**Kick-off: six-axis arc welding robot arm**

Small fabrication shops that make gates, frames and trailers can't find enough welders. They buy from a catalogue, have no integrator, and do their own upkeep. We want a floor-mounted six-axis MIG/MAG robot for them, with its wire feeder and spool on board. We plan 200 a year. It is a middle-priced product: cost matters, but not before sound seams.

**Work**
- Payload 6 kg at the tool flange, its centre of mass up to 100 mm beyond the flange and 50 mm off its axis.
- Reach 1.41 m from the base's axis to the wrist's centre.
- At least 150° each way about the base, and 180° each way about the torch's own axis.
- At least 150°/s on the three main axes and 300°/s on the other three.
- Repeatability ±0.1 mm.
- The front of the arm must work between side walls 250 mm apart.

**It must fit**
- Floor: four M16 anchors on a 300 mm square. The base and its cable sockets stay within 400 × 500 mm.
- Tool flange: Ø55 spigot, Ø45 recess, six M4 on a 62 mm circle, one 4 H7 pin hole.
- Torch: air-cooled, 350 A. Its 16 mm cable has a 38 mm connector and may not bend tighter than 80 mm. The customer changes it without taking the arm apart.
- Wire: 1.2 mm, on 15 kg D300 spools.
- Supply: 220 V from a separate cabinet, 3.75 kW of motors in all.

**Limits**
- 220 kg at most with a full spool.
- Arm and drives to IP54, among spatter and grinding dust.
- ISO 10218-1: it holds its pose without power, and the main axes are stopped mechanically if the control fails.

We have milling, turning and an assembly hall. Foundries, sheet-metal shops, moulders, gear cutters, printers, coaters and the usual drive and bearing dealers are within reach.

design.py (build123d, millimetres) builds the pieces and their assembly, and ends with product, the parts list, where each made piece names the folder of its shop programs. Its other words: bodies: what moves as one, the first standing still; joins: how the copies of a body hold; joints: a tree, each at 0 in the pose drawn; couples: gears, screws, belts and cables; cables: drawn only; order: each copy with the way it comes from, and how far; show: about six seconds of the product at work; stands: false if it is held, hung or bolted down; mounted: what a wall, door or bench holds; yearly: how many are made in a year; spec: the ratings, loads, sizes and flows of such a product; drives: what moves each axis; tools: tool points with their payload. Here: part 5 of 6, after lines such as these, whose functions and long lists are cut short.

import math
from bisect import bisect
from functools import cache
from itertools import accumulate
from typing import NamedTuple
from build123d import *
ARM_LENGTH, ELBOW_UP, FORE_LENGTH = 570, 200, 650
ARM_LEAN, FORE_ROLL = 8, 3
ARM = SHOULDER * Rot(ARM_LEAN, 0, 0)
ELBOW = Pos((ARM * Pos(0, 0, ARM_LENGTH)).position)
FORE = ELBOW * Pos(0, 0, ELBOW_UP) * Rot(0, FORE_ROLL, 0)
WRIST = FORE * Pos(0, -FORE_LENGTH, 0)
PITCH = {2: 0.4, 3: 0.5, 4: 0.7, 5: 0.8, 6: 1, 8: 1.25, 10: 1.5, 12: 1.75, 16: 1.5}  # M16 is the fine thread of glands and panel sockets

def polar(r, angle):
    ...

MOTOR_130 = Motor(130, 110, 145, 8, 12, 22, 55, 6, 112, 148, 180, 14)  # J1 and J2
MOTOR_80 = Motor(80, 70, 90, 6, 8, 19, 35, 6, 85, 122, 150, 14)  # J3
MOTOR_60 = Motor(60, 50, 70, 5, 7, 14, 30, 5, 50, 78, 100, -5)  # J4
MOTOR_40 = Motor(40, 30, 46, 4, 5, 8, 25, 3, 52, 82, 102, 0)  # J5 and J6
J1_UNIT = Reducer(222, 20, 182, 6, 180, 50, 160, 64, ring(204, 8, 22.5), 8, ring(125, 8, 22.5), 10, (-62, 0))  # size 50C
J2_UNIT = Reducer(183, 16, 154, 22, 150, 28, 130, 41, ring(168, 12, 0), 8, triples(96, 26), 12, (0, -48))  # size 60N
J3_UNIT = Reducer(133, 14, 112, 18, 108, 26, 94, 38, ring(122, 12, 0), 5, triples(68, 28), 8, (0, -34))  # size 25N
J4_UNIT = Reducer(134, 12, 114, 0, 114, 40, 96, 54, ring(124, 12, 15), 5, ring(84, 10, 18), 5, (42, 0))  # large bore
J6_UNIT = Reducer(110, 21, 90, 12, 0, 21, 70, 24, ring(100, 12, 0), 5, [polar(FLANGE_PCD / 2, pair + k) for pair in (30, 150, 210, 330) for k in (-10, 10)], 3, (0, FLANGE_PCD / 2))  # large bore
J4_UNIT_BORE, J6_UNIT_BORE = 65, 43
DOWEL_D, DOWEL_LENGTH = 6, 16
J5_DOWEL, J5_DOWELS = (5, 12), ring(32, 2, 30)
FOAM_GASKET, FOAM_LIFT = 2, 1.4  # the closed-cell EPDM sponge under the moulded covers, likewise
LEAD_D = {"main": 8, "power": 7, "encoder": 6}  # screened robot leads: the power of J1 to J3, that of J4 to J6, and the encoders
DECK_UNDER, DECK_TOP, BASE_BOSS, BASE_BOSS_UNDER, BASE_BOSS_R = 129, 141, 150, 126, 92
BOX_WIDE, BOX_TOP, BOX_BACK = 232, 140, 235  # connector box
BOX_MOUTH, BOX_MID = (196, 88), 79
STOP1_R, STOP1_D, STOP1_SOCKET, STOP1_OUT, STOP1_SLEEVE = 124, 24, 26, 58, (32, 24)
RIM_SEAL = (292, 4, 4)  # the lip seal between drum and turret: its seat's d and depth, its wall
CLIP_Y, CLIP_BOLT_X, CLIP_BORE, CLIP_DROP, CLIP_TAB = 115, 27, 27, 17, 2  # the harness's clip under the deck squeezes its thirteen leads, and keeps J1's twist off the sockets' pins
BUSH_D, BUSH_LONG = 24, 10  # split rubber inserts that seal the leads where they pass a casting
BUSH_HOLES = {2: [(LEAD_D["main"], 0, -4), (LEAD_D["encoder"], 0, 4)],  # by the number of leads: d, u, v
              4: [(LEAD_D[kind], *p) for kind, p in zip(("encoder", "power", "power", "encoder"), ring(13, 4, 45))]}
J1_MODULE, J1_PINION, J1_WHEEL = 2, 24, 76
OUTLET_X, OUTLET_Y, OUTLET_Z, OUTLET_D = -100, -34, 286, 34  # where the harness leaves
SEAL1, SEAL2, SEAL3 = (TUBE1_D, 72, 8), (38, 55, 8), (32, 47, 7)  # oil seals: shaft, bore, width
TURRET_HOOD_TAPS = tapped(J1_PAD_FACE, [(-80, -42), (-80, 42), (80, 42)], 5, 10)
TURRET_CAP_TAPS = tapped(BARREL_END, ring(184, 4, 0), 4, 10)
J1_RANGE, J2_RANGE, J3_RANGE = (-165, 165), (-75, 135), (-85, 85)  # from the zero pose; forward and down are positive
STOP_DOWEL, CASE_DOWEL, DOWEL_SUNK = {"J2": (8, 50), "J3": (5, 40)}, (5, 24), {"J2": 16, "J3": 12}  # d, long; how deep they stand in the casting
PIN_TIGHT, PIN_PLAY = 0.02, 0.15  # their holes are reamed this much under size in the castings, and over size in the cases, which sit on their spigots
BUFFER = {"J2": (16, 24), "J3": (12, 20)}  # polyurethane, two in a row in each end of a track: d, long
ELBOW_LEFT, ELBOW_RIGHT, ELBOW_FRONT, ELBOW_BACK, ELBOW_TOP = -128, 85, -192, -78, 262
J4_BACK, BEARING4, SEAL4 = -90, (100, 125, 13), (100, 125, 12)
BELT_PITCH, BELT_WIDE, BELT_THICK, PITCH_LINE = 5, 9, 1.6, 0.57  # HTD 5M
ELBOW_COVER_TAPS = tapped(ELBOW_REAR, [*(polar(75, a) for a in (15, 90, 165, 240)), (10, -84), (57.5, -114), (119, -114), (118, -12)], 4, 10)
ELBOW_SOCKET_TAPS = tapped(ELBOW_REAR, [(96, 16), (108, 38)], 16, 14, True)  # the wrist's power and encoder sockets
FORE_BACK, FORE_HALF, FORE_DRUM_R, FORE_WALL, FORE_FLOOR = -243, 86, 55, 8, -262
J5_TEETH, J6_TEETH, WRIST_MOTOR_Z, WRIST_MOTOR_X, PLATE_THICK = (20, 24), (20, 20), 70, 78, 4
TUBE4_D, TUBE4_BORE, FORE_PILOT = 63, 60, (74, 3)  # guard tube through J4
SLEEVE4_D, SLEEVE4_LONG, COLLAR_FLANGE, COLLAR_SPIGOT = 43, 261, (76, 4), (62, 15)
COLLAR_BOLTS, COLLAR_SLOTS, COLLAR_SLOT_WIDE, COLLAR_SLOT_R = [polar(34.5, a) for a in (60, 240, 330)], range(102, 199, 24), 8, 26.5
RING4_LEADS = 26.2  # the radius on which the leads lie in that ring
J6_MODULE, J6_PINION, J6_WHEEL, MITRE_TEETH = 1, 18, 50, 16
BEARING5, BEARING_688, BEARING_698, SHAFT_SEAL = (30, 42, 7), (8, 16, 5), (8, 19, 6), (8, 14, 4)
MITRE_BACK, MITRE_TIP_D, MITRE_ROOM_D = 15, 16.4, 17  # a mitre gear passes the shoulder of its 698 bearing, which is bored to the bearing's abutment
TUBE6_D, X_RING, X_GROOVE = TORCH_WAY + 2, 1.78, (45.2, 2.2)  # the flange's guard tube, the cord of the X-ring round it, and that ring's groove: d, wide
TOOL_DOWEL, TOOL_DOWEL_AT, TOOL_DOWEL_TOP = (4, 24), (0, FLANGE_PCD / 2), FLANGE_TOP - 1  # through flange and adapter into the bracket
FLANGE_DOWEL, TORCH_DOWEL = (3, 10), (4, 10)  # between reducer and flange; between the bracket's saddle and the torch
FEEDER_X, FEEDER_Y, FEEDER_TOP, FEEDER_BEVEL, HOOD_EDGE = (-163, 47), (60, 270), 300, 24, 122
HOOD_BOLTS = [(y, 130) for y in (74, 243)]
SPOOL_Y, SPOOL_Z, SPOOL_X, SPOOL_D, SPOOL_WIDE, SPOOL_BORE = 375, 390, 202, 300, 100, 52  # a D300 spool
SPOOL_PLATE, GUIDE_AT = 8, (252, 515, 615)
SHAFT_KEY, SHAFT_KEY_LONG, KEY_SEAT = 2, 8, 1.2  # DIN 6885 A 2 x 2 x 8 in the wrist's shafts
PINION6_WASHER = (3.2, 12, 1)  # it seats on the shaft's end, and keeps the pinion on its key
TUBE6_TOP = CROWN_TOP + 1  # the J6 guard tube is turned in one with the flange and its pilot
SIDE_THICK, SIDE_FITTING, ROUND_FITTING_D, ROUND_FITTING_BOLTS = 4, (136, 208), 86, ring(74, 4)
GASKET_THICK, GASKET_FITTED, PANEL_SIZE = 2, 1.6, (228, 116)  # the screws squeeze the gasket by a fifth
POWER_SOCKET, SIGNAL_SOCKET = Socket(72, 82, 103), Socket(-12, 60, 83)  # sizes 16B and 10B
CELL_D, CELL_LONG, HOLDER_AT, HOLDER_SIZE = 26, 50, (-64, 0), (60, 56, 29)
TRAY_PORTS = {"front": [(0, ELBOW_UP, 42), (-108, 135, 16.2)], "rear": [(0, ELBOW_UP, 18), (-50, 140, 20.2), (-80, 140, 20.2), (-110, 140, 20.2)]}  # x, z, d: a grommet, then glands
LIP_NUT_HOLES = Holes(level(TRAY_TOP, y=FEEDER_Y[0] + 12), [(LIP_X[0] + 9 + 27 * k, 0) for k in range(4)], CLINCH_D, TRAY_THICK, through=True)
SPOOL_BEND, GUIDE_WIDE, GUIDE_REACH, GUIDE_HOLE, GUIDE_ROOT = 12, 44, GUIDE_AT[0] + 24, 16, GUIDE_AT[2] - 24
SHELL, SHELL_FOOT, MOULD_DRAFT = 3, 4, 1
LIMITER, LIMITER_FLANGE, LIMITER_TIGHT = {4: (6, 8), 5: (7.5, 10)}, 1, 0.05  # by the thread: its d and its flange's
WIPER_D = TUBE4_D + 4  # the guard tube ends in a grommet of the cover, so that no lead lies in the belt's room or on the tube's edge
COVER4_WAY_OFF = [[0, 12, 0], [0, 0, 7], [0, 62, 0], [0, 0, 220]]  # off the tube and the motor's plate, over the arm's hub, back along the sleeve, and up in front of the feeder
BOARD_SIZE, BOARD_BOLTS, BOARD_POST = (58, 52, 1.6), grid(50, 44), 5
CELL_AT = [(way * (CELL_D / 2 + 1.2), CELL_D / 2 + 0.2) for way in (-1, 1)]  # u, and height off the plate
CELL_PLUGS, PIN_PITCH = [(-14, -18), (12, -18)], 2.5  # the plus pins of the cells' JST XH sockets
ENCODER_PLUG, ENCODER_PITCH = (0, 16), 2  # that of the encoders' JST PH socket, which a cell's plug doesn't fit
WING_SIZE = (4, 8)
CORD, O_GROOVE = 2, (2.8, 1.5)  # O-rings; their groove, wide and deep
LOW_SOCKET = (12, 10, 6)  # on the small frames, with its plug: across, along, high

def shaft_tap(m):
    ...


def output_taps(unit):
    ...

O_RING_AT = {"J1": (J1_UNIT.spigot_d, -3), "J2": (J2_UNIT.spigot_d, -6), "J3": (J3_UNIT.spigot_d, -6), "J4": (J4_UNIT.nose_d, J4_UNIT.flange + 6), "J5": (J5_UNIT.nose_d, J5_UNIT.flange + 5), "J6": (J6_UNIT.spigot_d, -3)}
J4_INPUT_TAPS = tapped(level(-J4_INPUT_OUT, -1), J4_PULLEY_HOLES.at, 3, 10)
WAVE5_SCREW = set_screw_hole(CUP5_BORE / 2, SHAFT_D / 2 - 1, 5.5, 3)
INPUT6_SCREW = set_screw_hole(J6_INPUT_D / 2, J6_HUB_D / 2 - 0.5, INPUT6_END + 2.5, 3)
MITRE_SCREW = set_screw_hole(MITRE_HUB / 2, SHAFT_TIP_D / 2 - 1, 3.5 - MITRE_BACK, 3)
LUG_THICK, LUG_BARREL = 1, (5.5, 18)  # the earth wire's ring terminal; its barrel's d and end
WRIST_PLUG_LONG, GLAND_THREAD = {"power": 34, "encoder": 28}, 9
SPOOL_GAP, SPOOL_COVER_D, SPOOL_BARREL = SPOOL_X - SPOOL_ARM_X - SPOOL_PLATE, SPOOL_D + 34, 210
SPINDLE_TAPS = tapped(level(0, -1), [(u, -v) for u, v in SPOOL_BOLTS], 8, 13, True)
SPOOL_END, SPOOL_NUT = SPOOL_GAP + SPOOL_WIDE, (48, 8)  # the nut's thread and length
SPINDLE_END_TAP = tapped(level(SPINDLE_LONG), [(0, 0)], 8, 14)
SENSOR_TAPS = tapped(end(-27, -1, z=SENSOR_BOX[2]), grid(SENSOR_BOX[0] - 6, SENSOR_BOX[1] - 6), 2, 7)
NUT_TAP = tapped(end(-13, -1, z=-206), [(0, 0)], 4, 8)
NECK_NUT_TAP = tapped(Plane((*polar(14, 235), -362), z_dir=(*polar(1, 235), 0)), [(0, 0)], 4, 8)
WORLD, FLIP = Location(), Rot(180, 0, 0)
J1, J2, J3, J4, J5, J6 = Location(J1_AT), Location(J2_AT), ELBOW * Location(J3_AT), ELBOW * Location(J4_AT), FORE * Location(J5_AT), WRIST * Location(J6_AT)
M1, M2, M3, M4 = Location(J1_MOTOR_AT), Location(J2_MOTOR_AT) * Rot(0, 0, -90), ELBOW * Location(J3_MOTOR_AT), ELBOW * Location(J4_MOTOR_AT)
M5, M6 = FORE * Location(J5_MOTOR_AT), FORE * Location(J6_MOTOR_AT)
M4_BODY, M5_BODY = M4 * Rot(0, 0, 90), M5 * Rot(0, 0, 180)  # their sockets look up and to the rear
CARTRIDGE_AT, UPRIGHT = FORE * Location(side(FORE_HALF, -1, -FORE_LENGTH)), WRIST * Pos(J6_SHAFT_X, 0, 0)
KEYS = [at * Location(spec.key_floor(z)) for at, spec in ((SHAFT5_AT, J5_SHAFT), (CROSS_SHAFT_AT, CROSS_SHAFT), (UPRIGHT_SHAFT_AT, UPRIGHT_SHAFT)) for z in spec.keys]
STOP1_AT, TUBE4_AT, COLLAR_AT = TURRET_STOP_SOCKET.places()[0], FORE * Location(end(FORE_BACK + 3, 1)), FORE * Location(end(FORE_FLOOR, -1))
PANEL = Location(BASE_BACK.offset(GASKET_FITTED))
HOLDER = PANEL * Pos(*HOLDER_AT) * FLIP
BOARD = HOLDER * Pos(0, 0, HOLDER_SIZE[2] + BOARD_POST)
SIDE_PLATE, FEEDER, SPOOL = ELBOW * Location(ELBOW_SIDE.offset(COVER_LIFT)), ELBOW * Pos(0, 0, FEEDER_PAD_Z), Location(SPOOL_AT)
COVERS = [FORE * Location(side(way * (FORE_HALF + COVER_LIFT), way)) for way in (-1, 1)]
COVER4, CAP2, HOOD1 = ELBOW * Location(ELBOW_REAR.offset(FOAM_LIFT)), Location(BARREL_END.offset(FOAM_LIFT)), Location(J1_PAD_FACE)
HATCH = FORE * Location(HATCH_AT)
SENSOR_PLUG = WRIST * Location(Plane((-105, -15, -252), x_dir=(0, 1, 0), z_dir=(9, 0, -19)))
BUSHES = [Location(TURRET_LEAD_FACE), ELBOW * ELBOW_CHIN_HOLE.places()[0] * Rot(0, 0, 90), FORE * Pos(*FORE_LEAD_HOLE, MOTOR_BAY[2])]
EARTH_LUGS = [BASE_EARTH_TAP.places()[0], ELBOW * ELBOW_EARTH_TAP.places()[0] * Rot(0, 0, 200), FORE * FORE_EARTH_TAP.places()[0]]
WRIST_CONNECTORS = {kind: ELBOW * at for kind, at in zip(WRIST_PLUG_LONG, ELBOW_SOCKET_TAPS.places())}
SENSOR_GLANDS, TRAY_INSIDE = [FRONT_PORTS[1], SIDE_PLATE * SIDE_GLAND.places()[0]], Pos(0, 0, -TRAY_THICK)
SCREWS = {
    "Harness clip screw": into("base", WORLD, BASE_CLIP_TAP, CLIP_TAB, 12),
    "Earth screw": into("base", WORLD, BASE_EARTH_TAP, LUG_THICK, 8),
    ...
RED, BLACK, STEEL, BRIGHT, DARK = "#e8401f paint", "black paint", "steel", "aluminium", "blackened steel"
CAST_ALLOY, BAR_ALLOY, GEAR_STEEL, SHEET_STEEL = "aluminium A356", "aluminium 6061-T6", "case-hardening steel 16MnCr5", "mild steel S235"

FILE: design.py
MADE = {
    "Base": ("cast iron", BLACK), "Turret": ("ductile iron", RED), "Lower arm": (CAST_ALLOY, RED), "Elbow": (CAST_ALLOY, RED), "Forearm": (CAST_ALLOY, RED), "Wrist": (CAST_ALLOY, RED),
    "Near belt cover": (CAST_ALLOY, BLACK), "Far belt cover": (CAST_ALLOY, BLACK), "Torch bracket": (CAST_ALLOY, BRIGHT),
    "J2 stop block": ("steel C45", DARK), "J3 stop block": ("steel C45", DARK), "Torch clamp": (BAR_ALLOY, BRIGHT), "Torch adapter": (BAR_ALLOY, BRIGHT), "Tool flange": ("steel C45", DARK),
    "J1 guard tube": (BAR_ALLOY, BRIGHT), "J4 guard tube": (BAR_ALLOY, BRIGHT), "J4 sleeve": (BAR_ALLOY, BRIGHT), "J4 collar": (BAR_ALLOY, BRIGHT), "J1 stop pin": ("steel C45", DARK), "J6 bearing spacer": ("steel C45", STEEL),
    "J4 hub": (BAR_ALLOY, "#3a3a3c anodised aluminium"), "J5 input cap": (BAR_ALLOY, BRIGHT), "J6 cartridge": (BAR_ALLOY, BRIGHT),
    "J1 pinion": (GEAR_STEEL, STEEL), "J6 pinion": (GEAR_STEEL, STEEL), "J6 gear": (GEAR_STEEL, STEEL),
    "J4 pulley": (BAR_ALLOY, BRIGHT), "J4 motor pulley": (BAR_ALLOY, BRIGHT), "Motor pulley": (BAR_ALLOY, BRIGHT), "Wrist pulley": (BAR_ALLOY, BRIGHT), "J6 pulley": (BAR_ALLOY, BRIGHT),
    "J5 shaft": ("steel C45", STEEL), "J6 cross shaft": ("steel C45", STEEL), "J6 upright shaft": ("steel C45", STEEL),
    "Wrist motor plate": (SHEET_STEEL, "zinc steel"), "J4 motor plate": (SHEET_STEEL, "zinc steel"), "Elbow side plate": (SHEET_STEEL, BLACK), "Connector plate": (SHEET_STEEL, BLACK), "Motor hatch": (SHEET_STEEL, RED),
    "J2 bolt ring": ("structural steel S355", RED), "J3 bolt ring": ("structural steel S355", RED),
    **{f"{name} gasket": ("rubber NBR", "black rubber") for name in ("Connector", "Belt cover", "Side plate", "Hatch")},
    **{f"{name} gasket": ("foam", "black rubber") for name in ("J4 cover", "J2 cap")},
    "Feeder bracket": (SHEET_STEEL, BLACK), "Spool bracket": (SHEET_STEEL, BLACK), "Feeder tray": ("steel DC01", BLACK), "Feeder hood": ("steel DC01", BLACK),
    "J1 motor hood": ("PC-ABS V0", "black plastic"), "J2 motor cap": ("PC-ABS V0", "black plastic"), "J4 belt cover": ("PC-ABS V0", "black plastic"), "Battery holder": ("PA12", "black plastic"), "Battery board": ("FR4", "green plastic"),
}


def xyz(frame, *point):
    return [round(v, 3) + 0.0 for v in (frame * Pos(*point)).position]


def way(frame, *direction):
    return [round(v, 5) + 0.0 for v in (frame * Pos(*direction)).position - frame.position]


def thread(h, place, male=False):
    return {"male": male, "d": h.d, "pitch": PITCH[h.d], "from": xyz(place, 0, 0, 0), "to": xyz(place, 0, 0, -h.depth)}


def fine_thread(male, d, pitch, low, high):
    return [{"male": male, "d": d, "pitch": pitch, "from": [0, 0, low], "to": [0, 0, high]}]


def bought(name, finish, grams, material="steel", taps=(), **more):
    threads = [thread(h, place) for h in taps for place in h.places()] + more.pop("threads", [])
    return {"bought": name, "finish": finish, "material": material, "grams": grams, **({"threads": threads} if threads else {}), **more}


def motor(prefix, spec, name, stator, brake, encoder, rotor):
    name = f"AC servo motor {name}, IP65, with 24 V brake and 17-bit absolute encoder"
    return {f"{prefix} motor stator": bought(name, BLACK, stator), f"{prefix} motor brake": bought(name, BLACK, brake), f"{prefix} motor encoder": bought(name, "black plastic", encoder, "PA6-GF30"),
            f"{prefix} motor rotor": bought(name, STEEL, rotor, taps=[shaft_tap(spec)] * (spec.frame >= 80))}


def reducer(axis, name, **parts):
    """parts: grams, then tapped holes."""
    return {f"{axis} reducer {part.replace('_', ' ')}": bought(name, DARK if part == "case" else STEEL, grams, taps=taps) for part, (grams, *taps) in parts.items()}


def bearing(prefix, name, *grams):
    return {f"{prefix} bearing {ring_} ring": bought(name, STEEL, g) if g else {"bought": name} for ring_, g in zip(("inner", "outer"), grams or (0, 0))}


TORCH, SPOOL_HOLDER, SPOOL_OF_WIRE = "air-cooled robot MIG torch 350 A with insulated body, shock sensor and 30 degree neck", "wire spool holder with friction brake", "D300 spool of 1.2 mm welding wire, 15 kg"
TORCH_PARTS = {"Torch connector": ("black plastic", 110), "Torch nut": ("brass", 70), "Torch body": ("black plastic", 150), "Torch ring": ("brass", 120), "Shock sensor": (BRIGHT, 180),
               "Torch bellows": ("black rubber", 90), "Large hose clip": (STEEL, 9), "Small hose clip": (STEEL, 7), "Neck nut": ("brass", 85), "Torch neck": ("black plastic", 150), "Tip holder": ("brass", 75), "Nozzle": ("copper", 50)}
SEALS = {"J1": (SEAL1, 22), "J2": (SEAL2, 15), "J3": (SEAL3, 11), "J4": (SEAL4, 60), "Shaft": (SHAFT_SEAL, 1)}
PINS = {"Dowel": (DOWEL_D, DOWEL_LENGTH), "J5 dowel": J5_DOWEL, "Flange dowel": FLANGE_DOWEL, "Tool dowel": TOOL_DOWEL, "Torch dowel": TORCH_DOWEL}
HARD_PINS = {"J2 stop dowel": STOP_DOWEL["J2"], "J3 stop dowel": STOP_DOWEL["J3"], "J3 case dowel": CASE_DOWEL}
GLANDS = {"Welding cable gland": (20, "10 to 14", 11), "Supply gland": (20, "6 to 12", 11), "Sensor gland": (16, "4 to 8", 7)}
BOUGHT = {
    **motor("Main", MOTOR_130, "130 frame 1.3 kW 8.3 Nm 220 V, shaft sealed", 4900, 1500, 300, 1900), **motor("J3", MOTOR_80, "80 frame 750 W 2.4 Nm 220 V", 1750, 700, 130, 620),
    **motor("J4", MOTOR_60, "60 frame 200 W 0.64 Nm 220 V", 680, 380, 70, 210), **motor("Wrist", MOTOR_40, "40 frame 100 W 0.32 Nm 220 V", 360, 190, 40, 90),
    **reducer("J1", "hollow cycloidal reducer 50C, 32.54:1", case=(5200,), carrier=(7600, output_taps(J1_UNIT)), centre_gear=(1800,)),
    **reducer("J2", f"cycloidal reducer 60N, 102.17:1, ordered with two {STOP_DOWEL['J2'][0] + PIN_PLAY:g} H7 dowel holes reamed through the case flange on its bolt circle", case=(3300,), carrier=(5300, output_taps(J2_UNIT)), input_gear=(350,)),
    **reducer("J3", f"cycloidal reducer 25N, 126:1, ordered with four {CASE_DOWEL[0] + PIN_PLAY:g} H7 dowel holes reamed through the case flange on its bolt circle", case=(1300,), carrier=(2350, output_taps(J3_UNIT)), input_gear=(200,)),
    **reducer("J4", f"large-bore hollow strain wave reducer, {J4_UNIT_BORE} bore, 50:1", case=(1500,), output=(1100, output_taps(J4_UNIT)), wave_generator=(500, J4_INPUT_TAPS)),
    **reducer("J5", "strain wave reducer size 17, 80:1, ordered with two 5 H7 dowel holes in its output", case=(380,), output=(180,), wave_generator=(70, WAVE5_SCREW)),
    **reducer("J6", f"large-bore hollow strain wave reducer, {J6_UNIT_BORE} bore, 30:1, open type", case=(1100,), output=(400, output_taps(J6_UNIT)), wave_generator=(200, INPUT6_SCREW)),
    **bearing("J1", "deep groove ball bearing 6714, 70 x 85 x 7", 28, 47), **bearing("J4", "deep groove ball bearing 6820-2RS, 100 x 125 x 13", 110, 200), **bearing("J5", "deep groove ball bearing 6806-2RS, 30 x 42 x 7", 9, 17),
    **bearing("Shaft", "BEARING 688"), **bearing("Gear", "BEARING 698"),
    **{f"{axis} oil seal": bought(f"radial shaft seal {' x '.join(map(str, size))} NBR", "black rubber", grams, "rubber NBR") for axis, (size, grams) in SEALS.items()},
    **{f"{axis} O-ring": {"bought": f"ORING {seat - 2 * CORD}x{CORD}"} for axis, (seat, _) in O_RING_AT.items()},
    "J6 oil seal": bought(f"X-ring {TUBE6_D} x {X_RING} NBR 70", "black rubber", 0.5, "rubber NBR"), "Pinion washer": bought(f"penny washer {' x '.join(map(str, PINION6_WASHER))}", "zinc steel", 0.8),
    "Rim seal": bought(f"axial lip seal {RIM_SEAL[0] - 2 * RIM_SEAL[2]} x {RIM_SEAL[0]} x 7 NBR", "black rubber", 22, "rubber NBR"),
    "J1 buffer": bought(f"polyurethane sleeve {STOP1_SLEEVE[0]} x {STOP1_D} x {STOP1_SLEEVE[1]}", "black rubber", 10, "TPU"),
    **{f"{axis} buffer": bought(f"polyurethane buffer {d} x {long}", "black rubber", round(d * d * long / 1060), "TPU") for axis, (d, long) in BUFFER.items()},
    "Circlip": bought("internal circlip DIN 472 19 x 1", DARK, 0.8, "spring steel", flexible=True), "Clinch nut": {"bought": "CLINCH M4"},
    "Wing screw": bought("wing screw DIN 316 M{} x {}".format(*WING_SIZE), "zinc steel", 3, threads=fine_thread(True, WING_SIZE[0], PITCH[WING_SIZE[0]], -WING_SIZE[1], 0)),
    "Cable bush": bought(f"split rubber cable insert {BUSH_D} x {BUSH_LONG} for an 8 and a 6 mm lead", "black rubber", 5, "rubber"),
    "Wrist cable bush": bought(f"split rubber cable insert {BUSH_D} x {BUSH_LONG} for two 7 and two 6 mm leads", "black rubber", 5, "rubber"),
    "J4 wiper": bought(f"rubber grommet {WIPER_D} x {TUBE4_D} for a 3 mm wall", "black rubber", 5, "rubber"),
    **{name: bought(f"flanged compression limiter for M{m}, {LIMITER[m][0]} x {SHELL_FOOT + lift:g}", "zinc steel", m / 5) for name, m, lift in (("Cover limiter", 4, FOAM_LIFT), ("Hood limiter", 5, 0))},
    "Harness clip": bought(f"rubber-lined P-clip {CLIP_BORE} x 20, M6", "zinc steel", 25), "Earth lug": bought("ring terminal M5 for 2.5 mm2 earth wire", "copper", 1.5, "copper"),
    **{f"{axis} belt": bought(f"timing belt HTD {length}-5M-{BELT_WIDE}", "black rubber", length // 30, "rubber CR") for axis, length in (("J4", 450), ("J5", 640), ("J6", 750))},
    **{name: bought(TORCH, finish, grams, "brass", {"Torch nut": [NUT_TAP], "Shock sensor": [SENSOR_TAPS], "Neck nut": [NECK_NUT_TAP]}.get(name, ())) for name, (finish, grams) in TORCH_PARTS.items()},
    "Sensor plug": bought("four-pole latching plug and socket 24 V 2 A", "white plastic", 3, "PA6"),
    "Mitre gear": bought(f"mitre gear module 1, 16 teeth, tips turned to {MITRE_TIP_D}, bore 6 with keyway, hardened", STEEL, 9, taps=[MITRE_SCREW]),
    **{name: {"bought": f"ISO2338 {d}x{long}"} for name, (d, long) in PINS.items()}, "Board screw": {"bought": "TAPPING 2.9x9.5"},
    **{name: bought(f"hardened dowel pin ISO 8734 A, {d} m6 x {long}, 58 HRC", STEEL, round(d * d * long / 162, 1), "bearing steel 100Cr6") for name, (d, long) in HARD_PINS.items()},
    "Shaft key": bought(f"parallel key DIN 6885 A {SHAFT_KEY} x {SHAFT_KEY} x {SHAFT_KEY_LONG}", STEEL, 0.25),
    "Power socket": bought("heavy-duty bulkhead connector size 16B with 72-pole pin insert, 250 V 10 A", "grey paint", 230, "aluminium"),
    "Signal socket": bought("heavy-duty bulkhead connector size 10B with 42-pole socket insert, gold contacts", "grey paint", 180, "aluminium"),
    **{f"Wrist {kind} connector": bought(f"keyed circular panel connector M16 x 1.5 with its plug, {poles}, IP67", "chrome", 35, "brass", threads=fine_thread(True, 16, 1.5, -ELBOW_SOCKET_TAPS.depth, 0))
       for kind, poles in (("power", "12-pole 250 V 4 A"), ("encoder", "14-pole 30 V 1 A"))},
    **{name: bought(f"cable gland M{d} x 1.5 with strain relief, {grip} mm, IP68", "black plastic", grams, "PA6", threads=fine_thread(True, d, 1.5, -GLAND_THREAD, 0)) for name, (d, grip, grams) in GLANDS.items()},
    **{f"{name} gland nut": bought(f"gland lock nut M{d} x 1.5", "black plastic", 1.5, "PA6", threads=fine_thread(False, d, 1.5, 0, 4)) for name, d in (("Large", 20), ("Small", 16))},
    "Encoder cell": bought("lithium thionyl chloride cell ER26500 3.6 V with leads", "#5b3f8f plastic", 53),
    "Conduit fitting": bought("flanged conduit fitting NW36 with strain relief", "black plastic", 45, "PA6"), "Elbow fitting": bought(f"conduit fitting NW36 with strain relief, round flange {ROUND_FITTING_D}", "black plastic", 62, "PA6"),
    "Liner grommet": bought("rubber grommet 18 x 14 for 2 mm sheet", "black rubber", 1.5, "rubber"), "Torch cable grommet": bought("rubber grommet 42 x 38 for 2 mm sheet", "black rubber", 4, "rubber"),
    "Feeder drive": bought("four-roll wire drive 24 V 80 W with gas valve, on an insulating foot", BRIGHT, 3400, "aluminium"),
    "Spool spindle": bought(SPOOL_HOLDER, DARK, 620, taps=[SPINDLE_TAPS, SPINDLE_END_TAP]),
    "Spool hub": bought(SPOOL_HOLDER, "black plastic", 160, "PA6", threads=fine_thread(True, SPOOL_NUT[0], 2, SPOOL_END - 1, SPOOL_END + SPOOL_NUT[1])),
    "Spool nut": bought("spool retaining nut M48 x 2", "black plastic", 20, "PA6", threads=fine_thread(False, SPOOL_NUT[0], 2, 0, SPOOL_NUT[1])),
    "Spool reel": bought(SPOOL_OF_WIRE, "black plastic", 700, "PS"), "Spool wire": bought(SPOOL_OF_WIRE, "copper", 15000),
    "Spool cover": bought("clear dust cover for a D300 spool", "clear", 420, "PC"),
    "Liner coupling": bought("insulated wire liner quick coupling M16 x 1.5", "chrome", 110, "brass", threads=fine_thread(True, GUIDE_HOLE, 1.5, -SPOOL_PLATE - 10, 0)),
    "Liner nut": {"bought": "ISO4035 M16x1.5"},
    **{name: {"bought": f"{s.standard} M{s.d}x{s.length}", "finish": {"Forearm screw": RED, "Blanking screw": RED, "Sensor lid screw": DARK}.get(name, "zinc steel")} for name, s in SCREWS.items()},
}


def copies(*names):
    """A name stands for all its screws, or for its first copy; "Name-2" for that copy."""
    return [copy for name in names for copy in ([name] if name.rpartition("-")[2].isdigit() or name[0] == "@" else [f"{name}-{k + 1}" for k in range(len(SCREWS[name].places) if name in SCREWS else 1)])]


def motor_parts(prefix, k=1, parts=("stator", "brake", "encoder")):
    return [f"{prefix} motor {part}-{k}" for part in parts]


def rings(prefix, ring_, *numbers):
    return [f"{prefix} bearing {ring_} ring-{k}" for k in numbers]


def numbered(name, count):
    return [f"{name}-{k + 1}" for k in range(count)]


CLINCH_NUTS, SHAFT_KEYS = numbered("Clinch nut", 2 * len(HOOD_BOLTS) + len(LIP_NUT_HOLES.at)), numbered("Shaft key", len(KEYS))
REAR_GLANDS, REAR_NUTS = ["Welding cable gland-1", *numbered("Supply gland", 2)], numbered("Large gland nut", 3)
BUFFERS, STOP_DOWELS = [*numbered("J2 buffer", 4), *numbered("J3 buffer", 4)], {axis: numbered(f"{axis} stop dowel", 2) for axis in STOP_DOWEL}
CASE_DOWELS, WRIST_DOWELS = numbered("J3 case dowel", 2), numbered("J5 dowel", len(J5_DOWELS))
HOOD_LIMITERS, COVER_LIMITERS = numbered("Hood limiter", len(TURRET_HOOD_TAPS.at)), numbered("Cover limiter", len(TURRET_CAP_TAPS.at + ELBOW_COVER_TAPS.at))
LIMITERS = {"J1 motor hood": HOOD_LIMITERS, "J2 motor cap": COVER_LIMITERS[:len(TURRET_CAP_TAPS.at)], "J4 belt cover": COVER_LIMITERS[len(TURRET_CAP_TAPS.at):]}
BODIES = {
    "base": ["Base", "J1 reducer carrier"],
    "turret": ["Turret", "J1 reducer case", "J1 O-ring", "J1 stop pin", "J1 buffer", "J1 oil seal", "J1 bearing outer ring", *motor_parts("Main"), "J1 motor hood", "J2 reducer case", "J2 O-ring", "J2 oil seal", "J2 stop block", *STOP_DOWELS["J2"],
               "Cable bush-1", *motor_parts("Main", 2), "J2 cap gasket", "J2 motor cap", *HOOD_LIMITERS, *LIMITERS["J2 motor cap"], "Conduit fitting-1", "Spool bracket", "Spool spindle", "Spool cover", "Liner coupling", "Liner nut"],
    "J1 centre gear": ["J1 reducer centre gear", "J1 bearing inner ring"], "J1 rotor": ["Main motor rotor-1", "J1 pinion"], "J2 rotor": ["Main motor rotor-2", "J2 reducer input gear"],
    "spool": ["Spool hub", "Spool reel", "Spool wire", "Spool nut"],
    "lower arm": ["Lower arm", "J2 reducer carrier", "J3 reducer carrier", "J2 bolt ring", "J3 bolt ring", "Dowel-2", "Dowel-3", *BUFFERS],
    "elbow": ["Elbow", "J3 reducer case", "J3 O-ring", "J3 oil seal", "J3 stop block", *STOP_DOWELS["J3"], *CASE_DOWELS, "Cable bush-2", *motor_parts("J3"), "J4 reducer case", "J4 O-ring", "J4 bearing outer ring", "J4 oil seal", *motor_parts("J4"), "J4 motor plate",
              "J4 belt", "J4 cover gasket", "J4 belt cover", *LIMITERS["J4 belt cover"], "J4 wiper", "Wrist power connector", "Wrist encoder connector", "Earth lug-2", "Side plate gasket", "Elbow side plate", "Elbow fitting", *numbered("Sensor gland", 2), "Small gland nut",
              "Feeder bracket", "Feeder tray", "Liner grommet", *REAR_GLANDS, *REAR_NUTS, "Torch cable grommet", *CLINCH_NUTS, "Feeder drive", "Feeder hood", "Wing screw"],
    "J3 rotor": ["J3 motor rotor", "J3 reducer input gear"], "J4 input": ["J4 reducer wave generator", "J4 pulley"], "J4 rotor": ["J4 motor rotor", "J4 motor pulley"],
    "forearm": ["Forearm", "Wrist cable bush", "Earth lug-3", "J4 reducer output", "Dowel-4", "Dowel-5", "J4 hub", "J4 bearing inner ring", "J4 guard tube", "J4 collar", "J4 sleeve", "Hatch gasket", "Motor hatch", *numbered("Belt cover gasket", 2), "Near belt cover", "Far belt cover",
                *motor_parts("Wrist"), *motor_parts("Wrist", 2), "Wrist motor plate-1", "Wrist motor plate-2",
                "J5 belt", "J6 belt", "J5 reducer case", "J5 O-ring", "J5 input cap", "J6 cartridge", *numbered("Shaft oil seal", 2), *rings("Shaft", "outer", 1, 2, 3), "J5 bearing inner ring"],
    "J5 input": ["J5 reducer wave generator", "J5 shaft", *SHAFT_KEYS[:2], "Wrist pulley-1", *rings("Shaft", "inner", 1, 2)], "J5 rotor": ["Wrist motor rotor-1", "Motor pulley-1"], "J6 rotor": ["Wrist motor rotor-2", "Motor pulley-2"],
    "wrist": ["Wrist", "J5 reducer output", *WRIST_DOWELS, "J5 bearing outer ring", *rings("Gear", "outer", 1, 2, 3), "J6 bearing spacer", "Circlip", "J6 reducer case", "J6 O-ring", "J6 oil seal"],
    "J6 cross shaft": ["J6 cross shaft", *SHAFT_KEYS[2:4], "J6 pulley", "Mitre gear-1", *rings("Shaft", "inner", 3), *rings("Gear", "inner", 3)],
    "J6 upright shaft": ["J6 upright shaft", *SHAFT_KEYS[4:], "Mitre gear-2", "J6 pinion", "Pinion washer", *rings("Gear", "inner", 1, 2)], "J6 input": ["J6 reducer wave generator", "J6 gear"],
    "flange": ["Tool flange", "J6 reducer output", "Flange dowel", "Tool dowel", "Torch dowel", "Torch adapter", "Torch bracket", "Torch clamp", *TORCH_PARTS, "Sensor plug"],
}


def hinge(name, on, moves, frame, axis=(0, 0, 1), **more):
    return {"name": name, "type": "hinge", "on": on, "moves": moves, "at": xyz(frame, 0, 0, 0), "axis": way(frame, *axis), **more}


def spinner(body, on, frame, axis=(0, 0, 1)):
    return hinge(body, on, body, frame, axis)


def couple(follows, drive, follower, driver, **more):
    return {"follows": follows, "drive": drive, "between": copies(follower, driver), **more}


def drive(joint, prefix, k, rated, peak, speed, **more):
    return {"joint": joint, "by": motor_parts(prefix, k, ("stator", "rotor")), "rated": rated, "peak": peak, "speed": speed, "brake": True, **more}


def put(*names, frame=WORLD, toward=(0, 0, 1), travel=60, **more):
    """The copies come from this direction of the frame."""
    return {"put": copies(*names), "from": way(frame, *toward), "travel": travel, **more}


def under(*names, frame=WORLD, travel=60):
    return put(*names, frame=frame, toward=(0, 0, -1), travel=travel)


def first(*names):
    return {"put": copies(*names)}


def laid(name, how):
    # "opened": an O-ring is stretched over its spigot, and the X-ring is folded into its groove; "wound": a belt is laid over its pulleys, and then tightened by the motor's plate
    return {"put": copies(name), "in_place": how}


def tighten(*names, clear=20):
    return [put(name, frame=SCREWS[name].places[0], travel=SCREWS[name].length + clear) for name in names]


def group(name, *steps_):
    return {"group": name, "steps": list(steps_)}


def whole_motor(prefix, k=1):
    return first(*motor_parts(prefix, k, ("stator", "brake", "encoder", "rotor")))


def both_rings(prefix, k=1):
    return [*rings(prefix, "inner", k), *rings(prefix, "outer", k)]


def key(k):
    return put(SHAFT_KEYS[k], frame=KEYS[k], travel=8)


def with_limiters(cover, frame, *more):
    return group(cover, first(cover), put(*LIMITERS[cover], *more, frame=frame, travel=200))


def wrist_drive(axis, k, frame):
    return [group(f"{axis} motor", whole_motor("Wrist", k), put(f"Wrist motor plate-{k}", frame=frame), *tighten(f"{axis} motor screw"), put(f"Motor pulley-{k}", frame=frame), *tighten(f"{axis} motor pulley screw")),
            put(f"@{axis} motor", frame=frame, travel=130), *tighten(f"{axis} plate screw"), laid(f"{axis} belt", "wound")]


X, Y = (1, 0, 0), (0, 1, 0)
ORDER = [
    first("Base"), under("Harness clip", "Earth lug", travel=150), *tighten("Harness clip screw", "Earth screw"), *tighten("Deck plug", clear=70), *tighten("J1 drain plug"), put("Rim seal"), put("Dowel-1", travel=80),
    # The J1 bearing is pressed onto the centre gear by its inner ring, with a slotted plate between gear and carrier as the anvil; its outer ring then slides into the turret, with retaining compound.
    group("J1 reducer", first("J1 reducer case", "J1 reducer carrier", "J1 reducer centre gear"), put(*both_rings("J1")), laid("J1 O-ring", "opened")),
    group("turret", first("Turret"), under("J1 oil seal"), under("@J1 reducer"), *tighten("J1 case screw"), under("J1 stop pin"), under("J1 buffer"), put("Cable bush-1", frame=BUSHES[0]), *tighten("Blanking screw")),
    put("@turret", travel=100), *tighten("J1 carrier screw"), under("J1 guard tube", travel=150), *tighten("J1 tube screw"),
    group("J1 motor", whole_motor("Main"), under("J1 pinion"), *tighten("J1 pinion screw")),
    put("@J1 motor", travel=80), *tighten("J1 motor screw", "J1 grease plug"), with_limiters("J1 motor hood", HOOD1), put("@J1 motor hood", travel=200), *tighten("J1 hood screw"),
    put("J2 oil seal", *STOP_DOWELS["J2"], frame=J2, travel=80), group("J2 reducer", first("J2 reducer case", "J2 reducer carrier"), laid("J2 O-ring", "opened")),
    put("@J2 reducer", frame=J2), *tighten("J2 case screw"), put("J2 stop block", frame=J2), *tighten("J2 stop screw"),
    group("J2 motor", whole_motor("Main", 2), put("J2 reducer input gear", frame=M2), *tighten("J2 gear screw")),
    under("@J2 motor", frame=M2, travel=230), *tighten("J2 motor screw"), under("J2 cap gasket", frame=M2, travel=80), with_limiters("J2 motor cap", CAP2), under("@J2 motor cap", frame=M2, travel=80), *tighten("J2 cap screw", "J2 grease plug"),
    put("Conduit fitting-1", frame=J2), *tighten("Turret fitting screw"),
    put("Dowel-2", frame=J2), group("lower arm", first("Lower arm"), under(*BUFFERS[::2], frame=J2), under(*BUFFERS[1::2], frame=J2)), put("@lower arm", frame=J2, travel=80), put("J2 bolt ring", frame=J2, travel=110), *tighten("J2 carrier screw", "J2 drain plug"), under("Dowel-3", frame=J3),
    group("J3 reducer", first("J3 reducer case", "J3 reducer carrier"), laid("J3 O-ring", "opened")),
    group("J3 motor", whole_motor("J3"), put("J3 reducer input gear", frame=M3), *tighten("J3 gear screw")),
    group("J4 reducer", first("J4 reducer case", "J4 reducer output", "J4 reducer wave generator"), laid("J4 O-ring", "opened"), put("Dowel-4", frame=J4)),
    group("J4 motor", whole_motor("J4"), put("J4 motor plate", frame=M4), *tighten("J4 motor screw"), put("J4 motor pulley", frame=M4), *tighten("J4 pulley set screw")),
    group("elbow", first("Elbow"), put("Cable bush-2", frame=BUSHES[1], travel=20), put("J3 oil seal", *STOP_DOWELS["J3"], *CASE_DOWELS, frame=J3, travel=90), put("@J3 reducer", frame=J3), *tighten("J3 case screw"), put("J3 stop block", frame=J3), *tighten("J3 stop screw"),
          under("@J3 motor", frame=M3, travel=120), *tighten("J3 motor screw", "J3 grease plug", "Elbow plug"),
          under("@J4 reducer", frame=J4, travel=90), *tighten("J4 case screw"), put(*both_rings("J4"), frame=J4), put("J4 oil seal", frame=J4),
          put("J4 hub", frame=J4, travel=110), *tighten("J4 hub screw"), under("J4 pulley", frame=J4), *tighten("J4 pulley screw"),
          put("@J4 motor", frame=M4, travel=120), *tighten("J4 plate screw"), laid("J4 belt", "wound"),
          put("J4 guard tube", frame=J4, travel=220), under("Wrist power connector", "Wrist encoder connector", "Earth lug-2", frame=J4), *tighten("Elbow earth screw")),
    under("@elbow", frame=J3, travel=80), put("J3 bolt ring", frame=J3, travel=110), *tighten("J3 carrier screw", "J3 drain plug"),
    put("Side plate gasket", frame=SIDE_PLATE), put("Elbow side plate", frame=SIDE_PLATE), *tighten("Side plate screw"), put("Elbow fitting", "Sensor gland-2", frame=SIDE_PLATE), *tighten("Elbow fitting screw"),
    put("Dowel-5", frame=J4), put("Forearm", frame=J4), *tighten("Forearm screw", clear=260), put("Earth lug-3", frame=EARTH_LUGS[2], travel=100), *tighten("Forearm earth screw"),
    put("Wrist cable bush", frame=FORE, travel=80), group("sleeve", first("J4 collar"), under("J4 sleeve", frame=COLLAR_AT, travel=30)), put("@sleeve", frame=COLLAR_AT, travel=720), *tighten("Collar screw"),
    with_limiters("J4 belt cover", COVER4, "J4 wiper"), {"put": copies("J4 cover gasket"), "path": COVER4_WAY_OFF}, {"put": ["@J4 belt cover"], "path": COVER4_WAY_OFF}, *tighten("J4 cover screw"),
    group("upright shaft", first("J6 upright shaft"), key(4), put("Mitre gear-2", frame=WRIST), *tighten("Upright mitre screw"), under(*both_rings("Gear"), frame=WRIST, travel=90), under("J6 bearing spacer", frame=WRIST, travel=90),
          under(*both_rings("Gear", 2), frame=WRIST), key(5)),
    group("J6 reducer", first("J6 reducer case", "J6 reducer output", "J6 reducer wave generator"), laid("J6 O-ring", "opened"), put("J6 gear", frame=WRIST), *tighten("J6 gear screw")),
    group("wrist", first("Wrist"), under("@upright shaft", frame=WRIST, travel=110), *tighten("Spacer screw"), under("J6 pinion", frame=WRIST), under("Pinion washer", frame=WRIST), *tighten("J6 pinion screw"),
          laid("J6 oil seal", "opened"), under("@J6 reducer", frame=WRIST), *tighten("J6 case screw"), put(*both_rings("J5"), frame=J5)),
    put("@wrist", frame=J4, travel=130),
    group("J5 reducer", first("J5 reducer case", "J5 reducer output"), laid("J5 O-ring", "opened"), put(*WRIST_DOWELS, frame=J5)), under("@J5 reducer", frame=J5), *tighten("J5 output screw"),
    group("J5 input", first("J5 input cap"), put("Shaft oil seal-1", frame=J5), put(*both_rings("Shaft", 2), frame=J5), under(*both_rings("Shaft", 1), frame=J5), put("J5 shaft", frame=J5), key(0), put("J5 reducer wave generator", frame=J5), *tighten("Wave generator screw")),
    under("@J5 input", frame=J5), *tighten("J5 case screw"), key(1), under("Wrist pulley-1", frame=J5), *tighten("J5 pulley screw"),
    group("cross shaft", first("J6 cross shaft"), key(2), under("Mitre gear-1", frame=J5), *tighten("Cross mitre screw"), put(*both_rings("Gear", 3), frame=J5)), put("@cross shaft", frame=J5, travel=70), put("Circlip", frame=J5),
    group("cartridge", first("J6 cartridge"), under("Shaft oil seal-2", frame=J5), put(*both_rings("Shaft", 3), frame=J5)),

    put("@cartridge", frame=J5), *tighten("Cartridge screw"), key(3), put("J6 pulley", frame=J5), *tighten("J6 pulley screw"),
    *wrist_drive("J5", 1, M5), *wrist_drive("J6", 2, M6), put("Hatch gasket", frame=HATCH), put("Motor hatch", frame=HATCH), *tighten("Hatch screw"),
    put("Belt cover gasket-1", frame=COVERS[0]), put("Near belt cover", frame=COVERS[0]), *tighten("Near cover screw"), put("Belt cover gasket-2", frame=COVERS[1]), put("Far belt cover", frame=COVERS[1]), *tighten("Far cover screw"),
    put("Flange dowel", frame=J6), put("Tool flange", frame=J6, travel=80), *tighten("Flange screw"),
    put("Torch adapter", frame=J6), *tighten("Adapter screw"), put("Tool dowel", frame=J6), put("Torch bracket", frame=J6), *tighten("Torch bracket screw"), put("Torch dowel", frame=J4),
    put(*TORCH_PARTS, frame=J4), put("Torch clamp", frame=J4), *tighten("Torch clamp screw", "Torch nut screw", "Sensor lid screw", "Neck nut screw"), put("Sensor plug", frame=J4),
    put("Feeder bracket"), *tighten("Feeder bracket screw"),
    group("tray", first("Feeder tray"), put(*CLINCH_NUTS[:2], toward=X, travel=20), put(*CLINCH_NUTS[2:4], toward=(-1, 0, 0), travel=20), under(*CLINCH_NUTS[4:], travel=20), put("Liner grommet", *REAR_GLANDS, toward=Y), put(*REAR_NUTS, toward=(0, -1, 0), travel=20),
          put("Torch cable grommet", "Sensor gland-1", toward=(0, -1, 0)), put("Small gland nut", toward=Y, travel=20)),
    put("@tray"), put("Feeder drive", travel=220), *tighten("Feeder drive screw", clear=200), put("Feeder hood", travel=200), *tighten("Left hood screw", "Right hood screw", "Top hood screw"), put("Wing screw", travel=30),
    group("spool bracket", first("Spool bracket"), put("Spool spindle", "Spool hub", frame=SPOOL), *tighten("Spindle screw"), put("Liner coupling"), under("Liner nut", travel=20)),
    put("@spool bracket", frame=SPOOL), *tighten("Spool bracket screw"), put("Spool reel", "Spool wire", frame=SPOOL, travel=130), put("Spool nut", frame=SPOOL), put("Spool cover", frame=SPOOL, travel=140), *tighten("Spool cover screw"),
    group("battery", first("Battery holder"), under("Encoder cell-1", "Encoder cell-2", frame=HOLDER), put("Battery board", frame=HOLDER), put(*numbered("Board screw", len(BOARD_BOLTS)), frame=HOLDER)),
    group("connector plate", first("Connector plate"), put("Power socket", "Signal socket", frame=PANEL), *tighten("Socket screw"), put("@battery", frame=HOLDER), *tighten("Holder screw")),
    put("Connector gasket", frame=PANEL), put("@connector plate", frame=PANEL), *tighten("Connector plate screw"),
]


def via(body, frame, *points):
    """Points of a cable on a body: x, y, z and its direction there."""
    return [(body, Vector(xyz(frame, *p[:3])), Vector(way(frame, *p[3:])).normalized()) for p in points]


def strand(points, r, angle, normal):
    """One cable of a bundle, r off the bundle's centre line."""
    out, n = [], Vector(normal)
    for body, p, d in points:
        n = (n - d * n.dot(d)).normalized()
        u, v = polar(r, angle)
        out.append((body, p + n * u + d.cross(n) * v, d))
    return out


def cable(d, finish, *runs):
    return {"d": d, "finish": finish, "through": [[body, [round(v, 1) for v in p], [round(v, 3) for v in t]] for run in runs for body, p, t in run]}


def plug_end(body, frame, m, encoder):
    z, y = (3 - m.brake, -m.aside) if encoder else (33 - m.stator, m.aside)
    return via(body, frame, (m.frame / 2 + 9, y, z, 0, 0, -1))


def low_plug_end(body, frame, m, encoder, *direction):
    """The middle of a small motor's plug, and the way in which its lead comes in; frame: the motor's."""
    return via(body, frame, (m.frame / 2 + LOW_SOCKET[2] / 2, m.aside, -m.brake - 11 if encoder else 16 - m.stator, *direction))


def socket_pins(socket, across, up, outward=-1):
    return via("base", WORLD, (across - socket.u, SOCKET_BACK, BOX_MID + up, 0, outward, 0))


SOCKET_BACK, LEAD_COLOUR = BOX_BACK + GASKET_FITTED + PLATE_THICK - 14, {"main": "orange rubber", "power": "orange rubber", "encoder": "green rubber"}
SENSOR_SLOT = 12
CLIP_CORE, CLIP_RING = (4, 6, 8), (0, 1, 3, 2, 5, SENSOR_SLOT, 7, 10, 9, 11)  # by their slots, the leads in the middle of the clip and those round them
CLIP_RUN = via("base", WORLD, *((0, CLIP_Y + y, DECK_UNDER - CLIP_DROP, 0, -1, 0) for y in (6, -6)))
J1_RUN = via("base", WORLD, (0, 44, 80, 0, -1, 0), (0, 0, 124, 0, 0, 1)) + via("turret", WORLD, (0, 0, 246, 0, 0, 1))
CONDUIT_RUN = (via("turret", WORLD, (OUTLET_X - 10, OUTLET_Y, OUTLET_Z, -1, 0, 0), (OUTLET_X - 50, OUTLET_Y, OUTLET_Z, -1, 0, 0), (-245, -62, 288, -0.6, -0.8, 0.1))
               + via("lower arm", ARM, (-248, -6, -60, 0.3, 0, 1), (-208, 0, 70, 0.3, 0, 1), (-188, 0, 160, 0, 0, 1), (-186, 0, 330, 0.05, 0, 1), (-172, 0, 440, -0.1, 0, 1), (-190, 0, 525, -0.45, 0, 1))
               + via("elbow", ELBOW, (-245, -35, 48, -0.7, -0.35, 0.75), (-312, -85, 142, 0, -0.3, 1), (-262, -122, 196, 1, -0.3, 0.3), (-180, -SIDE_FITTING[0], SIDE_FITTING[1], 1, 0, 0), (ELBOW_LEFT - 14, -SIDE_FITTING[0], SIDE_FITTING[1], 1, 0, 0)))
NECK_RUN = via("turret", WORLD, (-22, -18, 284, -0.75, -0.5, 0.45), (-66, OUTLET_Y, OUTLET_Z, -1, 0, 0))


def in_clip(d, slot_):
    """A lead's place in the bundle that the harness's clip squeezes."""
    if slot_ in CLIP_CORE:
        return strand(CLIP_RUN, d / math.sqrt(3), 60 + 120 * CLIP_CORE.index(slot_), X)
    return strand(CLIP_RUN, (CLIP_BORE - d) / 2, 360 * CLIP_RING.index(slot_) / len(CLIP_RING), X)


def through_j4(slot_):
    """In the ring between the J4 tube and its sleeve, and out through a slot of the collar."""
    x, z = polar(RING4_LEADS, COLLAR_SLOTS[slot_])
    return (via("elbow", ELBOW, *((x, y, ELBOW_UP + z, 0, -1, 0) for y in (-36, -70)))
            + via("forearm", FORE, *((x, y, z, 0, -1, 0) for y in (FORE_FLOOR + COLLAR_SPIGOT[1], FORE_FLOOR - COLLAR_FLANGE[1]))))


def wrist_lead(kind, aside, slot_, place, loop, throat, *bay):
    """From its plug on the elbow's back, in a free loop outside the belt cover, through the J4 tube into the motors' bay."""
    u, v = BUSH_HOLES[4][place][1:]
    return cable(LEAD_D[kind], LEAD_COLOUR[kind], via("elbow", WRIST_CONNECTORS[kind], (0, aside * LEAD_D[kind] / 2, WRIST_PLUG_LONG[kind], 0, 0, 1)), via("elbow", ELBOW, loop),
                 through_j4(slot_), via("forearm", FORE, *throat), via("forearm", BUSHES[2], (u, v, -BUSH_LONG + 2, 0, 0, 1), (u, v, 0, 0, 0, 1)), *bay)


def to_connector(kind, aside):
    return via("elbow", WRIST_CONNECTORS[kind], (0, aside * LEAD_D[kind] / 2, -ELBOW_SOCKET_TAPS.depth, 0, 0, 1))


def motor_lead(kind, slot_, *tail, in_conduit=None):
    """From a socket in the base up through J1, and on to its motor or to the wrist's connector."""
    start = socket_pins(SIGNAL_SOCKET if kind == "encoder" else POWER_SOCKET, 0, 9 * (slot_ // 2 - 2.5))
    upper = [] if in_conduit is None else strand(NECK_RUN + CONDUIT_RUN, 10, 45 * in_conduit - 90, (0, 1, 0))
    return cable(LEAD_D[kind], LEAD_COLOUR[kind], start, in_clip(LEAD_D[kind], slot_), strand(J1_RUN, 15, 30 * slot_, X), upper, *tail)


def j1_lead(lift, y):
    return via("turret", WORLD, (22, -22, 281 + lift, 0.6, -0.3, 0.6)) + via("turret", BUSHES[0], (0, lift, -5, 0, 0, 1)) + via("turret", WORLD, (74, 48, 306 + lift, 0, 1, 0), (74, y, 345, 0, 0, 1))


def j2_lead(y):
    return via("turret", WORLD, (16, y + 110, 300, 0, -1, 0.5), (12, y + 25, 338, 0.3, -1, 0.4), (48, y, 356, 1, 0, 0))


def j3_lead(y, x, z):
    return via("elbow", ELBOW, (-92, y, 190, 0.6, -0.2, -0.8), (-60, y, 150, 0.64, 0, -0.77), (-10, y + 8, 110, 1, 0.3, -0.3), (x, -112, 66, 0, 0, -1), (x, -112, 44, 0, 0, -1), (x - 8, -74, z, 0.3, 1, -0.1), (70, -49, z, 1, 0, 0))


MOTOR_LEADS = [
    motor_lead("main", 0, j1_lead(-4, 86), plug_end("turret", M1, MOTOR_130, False)), motor_lead("encoder", 1, j1_lead(4, 114), plug_end("turret", M1, MOTOR_130, True)),
    motor_lead("main", 10, j2_lead(-174), plug_end("turret", M2, MOTOR_130, False)), motor_lead("encoder", 11, j2_lead(-146), plug_end("turret", M2, MOTOR_130, True)),
    motor_lead("main", 2, j3_lead(-163, 54, 14), plug_end("elbow", M3, MOTOR_80, False), in_conduit=0), motor_lead("encoder", 3, j3_lead(-171, 46, -14), plug_end("elbow", M3, MOTOR_80, True), in_conduit=1),
    motor_lead("power", 4, low_plug_end("elbow", M4_BODY, MOTOR_60, False, -1, 0, 0), in_conduit=2), motor_lead("encoder", 5, low_plug_end("elbow", M4_BODY, MOTOR_60, True, -1, 0, -0.6), in_conduit=3),
    motor_lead("power", 6, to_connector("power", 1), in_conduit=4), motor_lead("encoder", 7, to_connector("encoder", 1), in_conduit=5),
    motor_lead("power", 8, to_connector("power", -1), in_conduit=6), motor_lead("encoder", 9, to_connector("encoder", -1), in_conduit=7),
    wrist_lead("encoder", 1, 1, 0, (-62, 14, 233, 1, 0, -0.2), [(-24, -298, 21, -0.6, -0.8, 0)], low_plug_end("forearm", M6, MOTOR_40, True, 0, 0, 1)),
    wrist_lead("encoder", -1, 2, 3, (-65, 10, 224, 1, 0, -0.3), [(-29, -299, 14, -0.3, -1, 0.1)], via("forearm", FORE, (-37, -343, 69, 0, -1, 0), (-16, -364, 70, 1, -0.15, 0)), low_plug_end("forearm", M5_BODY, MOTOR_40, True, 0, 0, -1)),
    wrist_lead("power", 1, 3, 1, (-61, 8, 212, 1, 0, -0.2), [], via("forearm", FORE, (-28, -298, 80, 1, 0.3, 0.2), (10, -299, 78, 1, -0.1, -0.1)), low_plug_end("forearm", M6, MOTOR_40, False, -0.3, 0, 1)),
    wrist_lead("power", -1, 4, 2, (-60, 8, 202, 1, 0, -0.3), [], via("forearm", FORE, (-45, -345, 72, 0.1, -1, 0)), low_plug_end("forearm", M5_BODY, MOTOR_40, False, -1, 0, 0))]
SENSOR_LEAD = cable(5, "grey rubber", socket_pins(SIGNAL_SOCKET, -8, 0), in_clip(5, SENSOR_SLOT), J1_RUN, NECK_RUN, CONDUIT_RUN, via("elbow", ELBOW, (-104, -120, 188, 0, 0.6, -0.8)), via("elbow", SENSOR_GLANDS[1], (0, 0, -GLAND_THREAD, 0, 0, 1), (0, 0, 22, 0, 0, 1)),
                    via("elbow", ELBOW, (-180, -78, 162, 0, 1, -0.2), (-146, -16, 145, 0.6, 0.8, -0.15)), via("elbow", SENSOR_GLANDS[0], (0, 0, 22, 0, 0, -1), (0, 0, -GLAND_THREAD, 0, 0, -1)), via("elbow", ELBOW, (-22, 96, ELBOW_UP, 1, 0, 0.3)))


def lug_end(body, k, outward):
    return via(body, EARTH_LUGS[k], (0, -LUG_BARREL[1], LUG_BARREL[0] / 2, 0, -outward, 0))


def dress(d, finish, port, x, y):
    """From the welding source on the floor, up behind the lower arm, into the feeder."""
    px, pz, _ = TRAY_PORTS["rear"][port]
    return cable(d, finish, via("base", WORLD, (x - 330, y + 110, d / 2, 1, -0.3, 0), (x - 150, y + 40, 120, 0.7, -0.3, 0.8)), via("lower arm", ARM, (x, y + 60, 170, 0, 0.2, 1)),
                 via("elbow", ELBOW, (x + 50, 290, -120, 0.1, 0.3, 1), (px - 10, 355, 70, 0.1, 0, 1), (px, 295, pz, 0, -1, 0), (px, 250, pz, 0, -1, 0), (px / 3 - 10, 208, pz, 0.7, -0.7, 0)))


def board_pin(plug, pin, up, pitch=PIN_PITCH):
    return via("base", BOARD, (plug[0] + pin * pitch, plug[1], 7, 0, 0, up))


TORCH_CONDUIT = (via("elbow", ELBOW, (0, FEEDER_Y[0] + 6, ELBOW_UP, 0, -1, 0), (0, -60, ELBOW_UP, 0, -1, 0))
                 + via("forearm", FORE, (0, FORE_FLOOR, 0, 0, -1, 0), (0, -428, -6, 0, -1, 0), (0, -475, 8, 0, -0.83, 0.56), (0, -506.5, 46.5, 0, -0.38, 0.92), (0, -538, 85, 0, -0.83, 0.56), (0, -585, 99, 0, -1, 0))
                 + via("wrist", WRIST, (0, 5, 74, 0, -1, -1), (0, -20, 14, 0, 0, -1), (0, -10, -22.5, 0, 0.51, -0.86), (0, 0, TUBE6_TOP + 2, 0, 0, -1)) + via("flange", WRIST, (0, 0, -161, 0, 0, -1)))
# The wire's liner is 1.9 m long and stands in a free arch; its ends are 1.65 m apart at the most.
LINER = (via("turret", Pos(GUIDE_AT), (0, 0, 62, 0, 0, 1), (14, 60, 260, 0.2, 0.7, 1), (95, 350, 450, 0.2, 1, 0.8))
         + via("elbow", ELBOW, (365, 1190, 260, -0.25, -0.3, 1), (210, 880, 385, -0.45, -1, -0.1), (0, 340, ELBOW_UP, 0, -1, 0), (0, 254, ELBOW_UP, 0, -1, 0)))
CABLES = [
    *MOTOR_LEADS,
    SENSOR_LEAD,
    cable(3.5, "#9ab82a plastic", socket_pins(POWER_SOCKET, 0, -33), lug_end("base", 0, -1)),  # earth
    cable(3.5, "#9ab82a plastic", lug_end("elbow", 1, 1), via("elbow", ELBOW, (78, -48, 160, 0, 1, 0.3), (40, 8, 216, -0.8, 0, 0.6)), through_j4(0), lug_end("forearm", 2, -1)),  # the forearm's bond
    cable(36, "black plastic", CONDUIT_RUN),  # the conduits' corrugations are left off
    cable(36, "black plastic", TORCH_CONDUIT),
    cable(16, "black rubber", TORCH_CONDUIT),
    cable(5, "black rubber", via("flange", WRIST, (-14, -8, -186, -0.8, -0.3, -0.5), (-64, -15, -221, -0.8, 0, -0.6)), via("flange", SENSOR_PLUG, (0, 0, 0, 0, 0, 1))),
    cable(5, "black rubber", via("flange", SENSOR_PLUG, (0, 0, 40, 0, 0, 1)), via("flange", WRIST, (-60, -19, -294, 1, 0, 0.05), (-11, -22, -290, 1, 0, 0))),
    cable(15, "black rubber", via("flange", WRIST, (21, 0, -273, 1, 0, -0.9), (40, 0, -320, 0, 0, -1), (14, 0, -363, -1, 0, -0.6))),
    cable(10, "black plastic", LINER),
    cable(1.2, "copper", via("turret", WORLD, (GUIDE_AT[0], SPOOL_Y + SPOOL_D / 2 - 7, SPOOL_Z, 0, 0.1, 1)), via("turret", Pos(GUIDE_AT), (0, 0, -SPOOL_PLATE - 10, 0, 0, 1))),
    dress(14, "red rubber", 1, -205, 95), dress(8, "blue plastic", 2, -182, 110), dress(8, "black rubber", 3, -222, 120),
    cable(4, "black rubber", board_pin(ENCODER_PLUG, 0.5, 1, ENCODER_PITCH), via("base", WORLD, (42, 176, 70, -1, 0, 0.2)), socket_pins(SIGNAL_SOCKET, 8, 0, 1)),
    *(cable(2, "red plastic", via("base", HOLDER, (u, CELL_LONG / 2, h, 0, 1, 0), (u, 40, 34, 0, 0, 1), (u, 0, 58, 0, -1, 0)), board_pin(plug, 0, -1)) for (u, h), plug in zip(CELL_AT, CELL_PLUGS)),
    *(cable(2, "black plastic", via("base", HOLDER, (u, -CELL_LONG / 2, h, 0, -1, 0), (u, -40, 34, 0, 0, 1)), board_pin(plug, 1, -1)) for (u, h), plug in zip(CELL_AT, CELL_PLUGS))]

product = {
    "name": "Six-axis arc welding robot, 6 kg, 1.4 m",
    "yearly": 200,
    "pieces": {**{name: {"folder": name.lower().replace(" ", "_"), "material": material, "finish": finish} for name, (material, finish) in MADE.items()}, **BOUGHT},
    "bodies": {body: copies(*names, *(name for name, s in SCREWS.items() if s.body == body)) for body, names in BODIES.items()},
    # The oil seals are drawn at their nominal sizes, without the oversize that grips the seat
    "joins": [[*copies(a, b), how] for a, b, how in (
        ("J1 oil seal", "Turret", "press"), ("J2 oil seal", "Turret", "press"), ("J3 oil seal", "Elbow", "press"), ("J4 oil seal", "Elbow", "press"), ("J6 oil seal", "Wrist", "press"),
        ("J4 bearing outer ring", "Elbow", "press"), ("J4 bearing inner ring", "J4 hub", "press"), ("J5 bearing outer ring", "Wrist", "press"), ("J1 bearing inner ring", "J1 reducer centre gear", "press"),
        ("Shaft oil seal-1", "J5 input cap", "press"), ("Shaft oil seal-2", "J6 cartridge", "press"), ("Rim seal", "Base", "press"), ("J1 stop pin", "Turret", "press"),
        *((pin, "Turret", "press") for pin in STOP_DOWELS["J2"]), *((pin, "Elbow", "press") for pin in STOP_DOWELS["J3"] + CASE_DOWELS), *((pin, "J5 reducer output", "press") for pin in WRIST_DOWELS),
        ("Flange dowel", "J6 reducer output", "press"), ("Tool dowel", "Tool flange", "press"), ("Torch dowel", "Torch bracket", "press"),
        *((ring_, "J5 input cap", "press") for ring_ in rings("Shaft", "outer", 1, 2)), *((ring_, "J6 cartridge", "press") for ring_ in rings("Shaft", "outer", 3)),
        *((ring_, "Wrist", "press") for ring_ in rings("Gear", "outer", 1, 3)), *((nut, "Feeder tray", "press") for nut in CLINCH_NUTS),
        *((limiter, cover, "press") for cover, limiters in LIMITERS.items() for limiter in limiters),
        *((f"{axis} O-ring", f"{axis} reducer case", "press") for axis in O_RING_AT),  # each is stretched into its groove
        *((ring_, shaft, "glue") for shaft, on_it in (("J5 shaft", rings("Shaft", "inner", 1, 2)), ("J6 cross shaft", rings("Shaft", "inner", 3) + rings("Gear", "inner", 3)),
                                                      ("J6 upright shaft", rings("Gear", "inner", 1, 2))) for ring_ in on_it),  # retaining compound
        ("J1 bearing outer ring", "Turret", "glue"), ("J5 bearing inner ring", "J6 cartridge", "glue"), ("Gear bearing outer ring-2", "Wrist", "glue"), ("J6 gear", "J6 reducer wave generator", "glue"),  # retaining compound
        ("J1 buffer", "J1 stop pin", "glue"), *((buffer, "Lower arm", "glue") for buffer in BUFFERS),
        ("Cable bush-1", "Turret", "glue"), ("Cable bush-2", "Elbow", "glue"), ("Wrist cable bush", "Forearm", "glue"),
        ("J4 guard tube", "J4 hub", "glue"), ("J4 sleeve", "J4 collar", "glue"), ("Torch body", "Torch clamp", "clamp"))],
    # The ranges are each axis's own. From this pose J3 alone would bring the torch onto the turret, so the controller also fences J2 and J3 together.
    "joints": [
        hinge("J1", "base", "turret", J1, (0, 0, -1), range=list(J1_RANGE)),
        hinge("J2", "turret", "lower arm", J2, (0, 0, -1), range=[limit - ARM_LEAN for limit in J2_RANGE]),
        hinge("J3", "lower arm", "elbow", J3, (0, 0, -1), range=[limit + ARM_LEAN for limit in J3_RANGE]),
        hinge("J4", "elbow", "forearm", J4, (0, 0, -1), range=[-155 - FORE_ROLL, 155 - FORE_ROLL]),
        hinge("J5", "forearm", "wrist", J5, range=[-220, 40]),
        hinge("J6", "wrist", "flange", J6, (0, 0, -1), range=[-205, 205]),
        spinner("J1 centre gear", "turret", J1, (0, 0, -1)), spinner("J1 rotor", "turret", M1, (0, 0, -1)), spinner("J2 rotor", "turret", M2, (0, 0, -1)), spinner("J3 rotor", "elbow", M3, (0, 0, -1)),
        spinner("J4 input", "elbow", J4, (0, 0, -1)), spinner("J4 rotor", "elbow", M4), spinner("J5 input", "forearm", J5), spinner("J5 rotor", "forearm", M5, (0, 0, -1)),
        spinner("J6 input", "wrist", J6, (0, 0, -1)), spinner("J6 upright shaft", "wrist", UPRIGHT * Pos(0, 0, -MITRE_BACK)), spinner("J6 cross shaft", "wrist", CARTRIDGE_AT, (0, 0, -1)), spinner("J6 rotor", "forearm", M6),
        hinge("spool", "turret", "spool", SPOOL * Pos(0, 0, SPOOL_GAP), holds_by=copies("Spool spindle", "Spool hub"))],
    "couples": [
        couple("J1 centre gear", "J1", "J1 reducer centre gear", "J1 reducer carrier", ratio=-32.54, unit=True),
        couple("J1 rotor", "J1 centre gear", "J1 pinion", "J1 reducer centre gear", ratio=-J1_WHEEL / J1_PINION),
        couple("J2 rotor", "J2", "J2 reducer input gear", "J2 reducer carrier", ratio=102.17, unit=True),
        couple("J3 rotor", "J3", "J3 reducer input gear", "J3 reducer carrier", ratio=-126, unit=True),
        couple("J4 input", "J4", "J4 reducer wave generator", "J4 reducer output", ratio=-50, unit=True),
        couple("J4 rotor", "J4 input", "J4 motor pulley", "J4 pulley", belt="J4 belt-1"),
        couple("J5 input", "J5", "J5 reducer wave generator", "J5 reducer output", ratio=-80, unit=True),
        couple("J5 rotor", "J5 input", "Motor pulley-1", "Wrist pulley-1", belt="J5 belt-1"),
        couple("J6 input", "J6", "J6 reducer wave generator", "J6 reducer output", ratio=-30, unit=True),
        couple("J6 upright shaft", "J6 input", "J6 pinion", "J6 gear", ratio=-J6_WHEEL / J6_PINION),
        couple("J6 cross shaft", "J6 upright shaft", "Mitre gear-1", "Mitre gear-2", ratio=1),
        couple("J6 rotor", "J6 cross shaft", "Motor pulley-2", "J6 pulley", belt="J6 belt-1")],
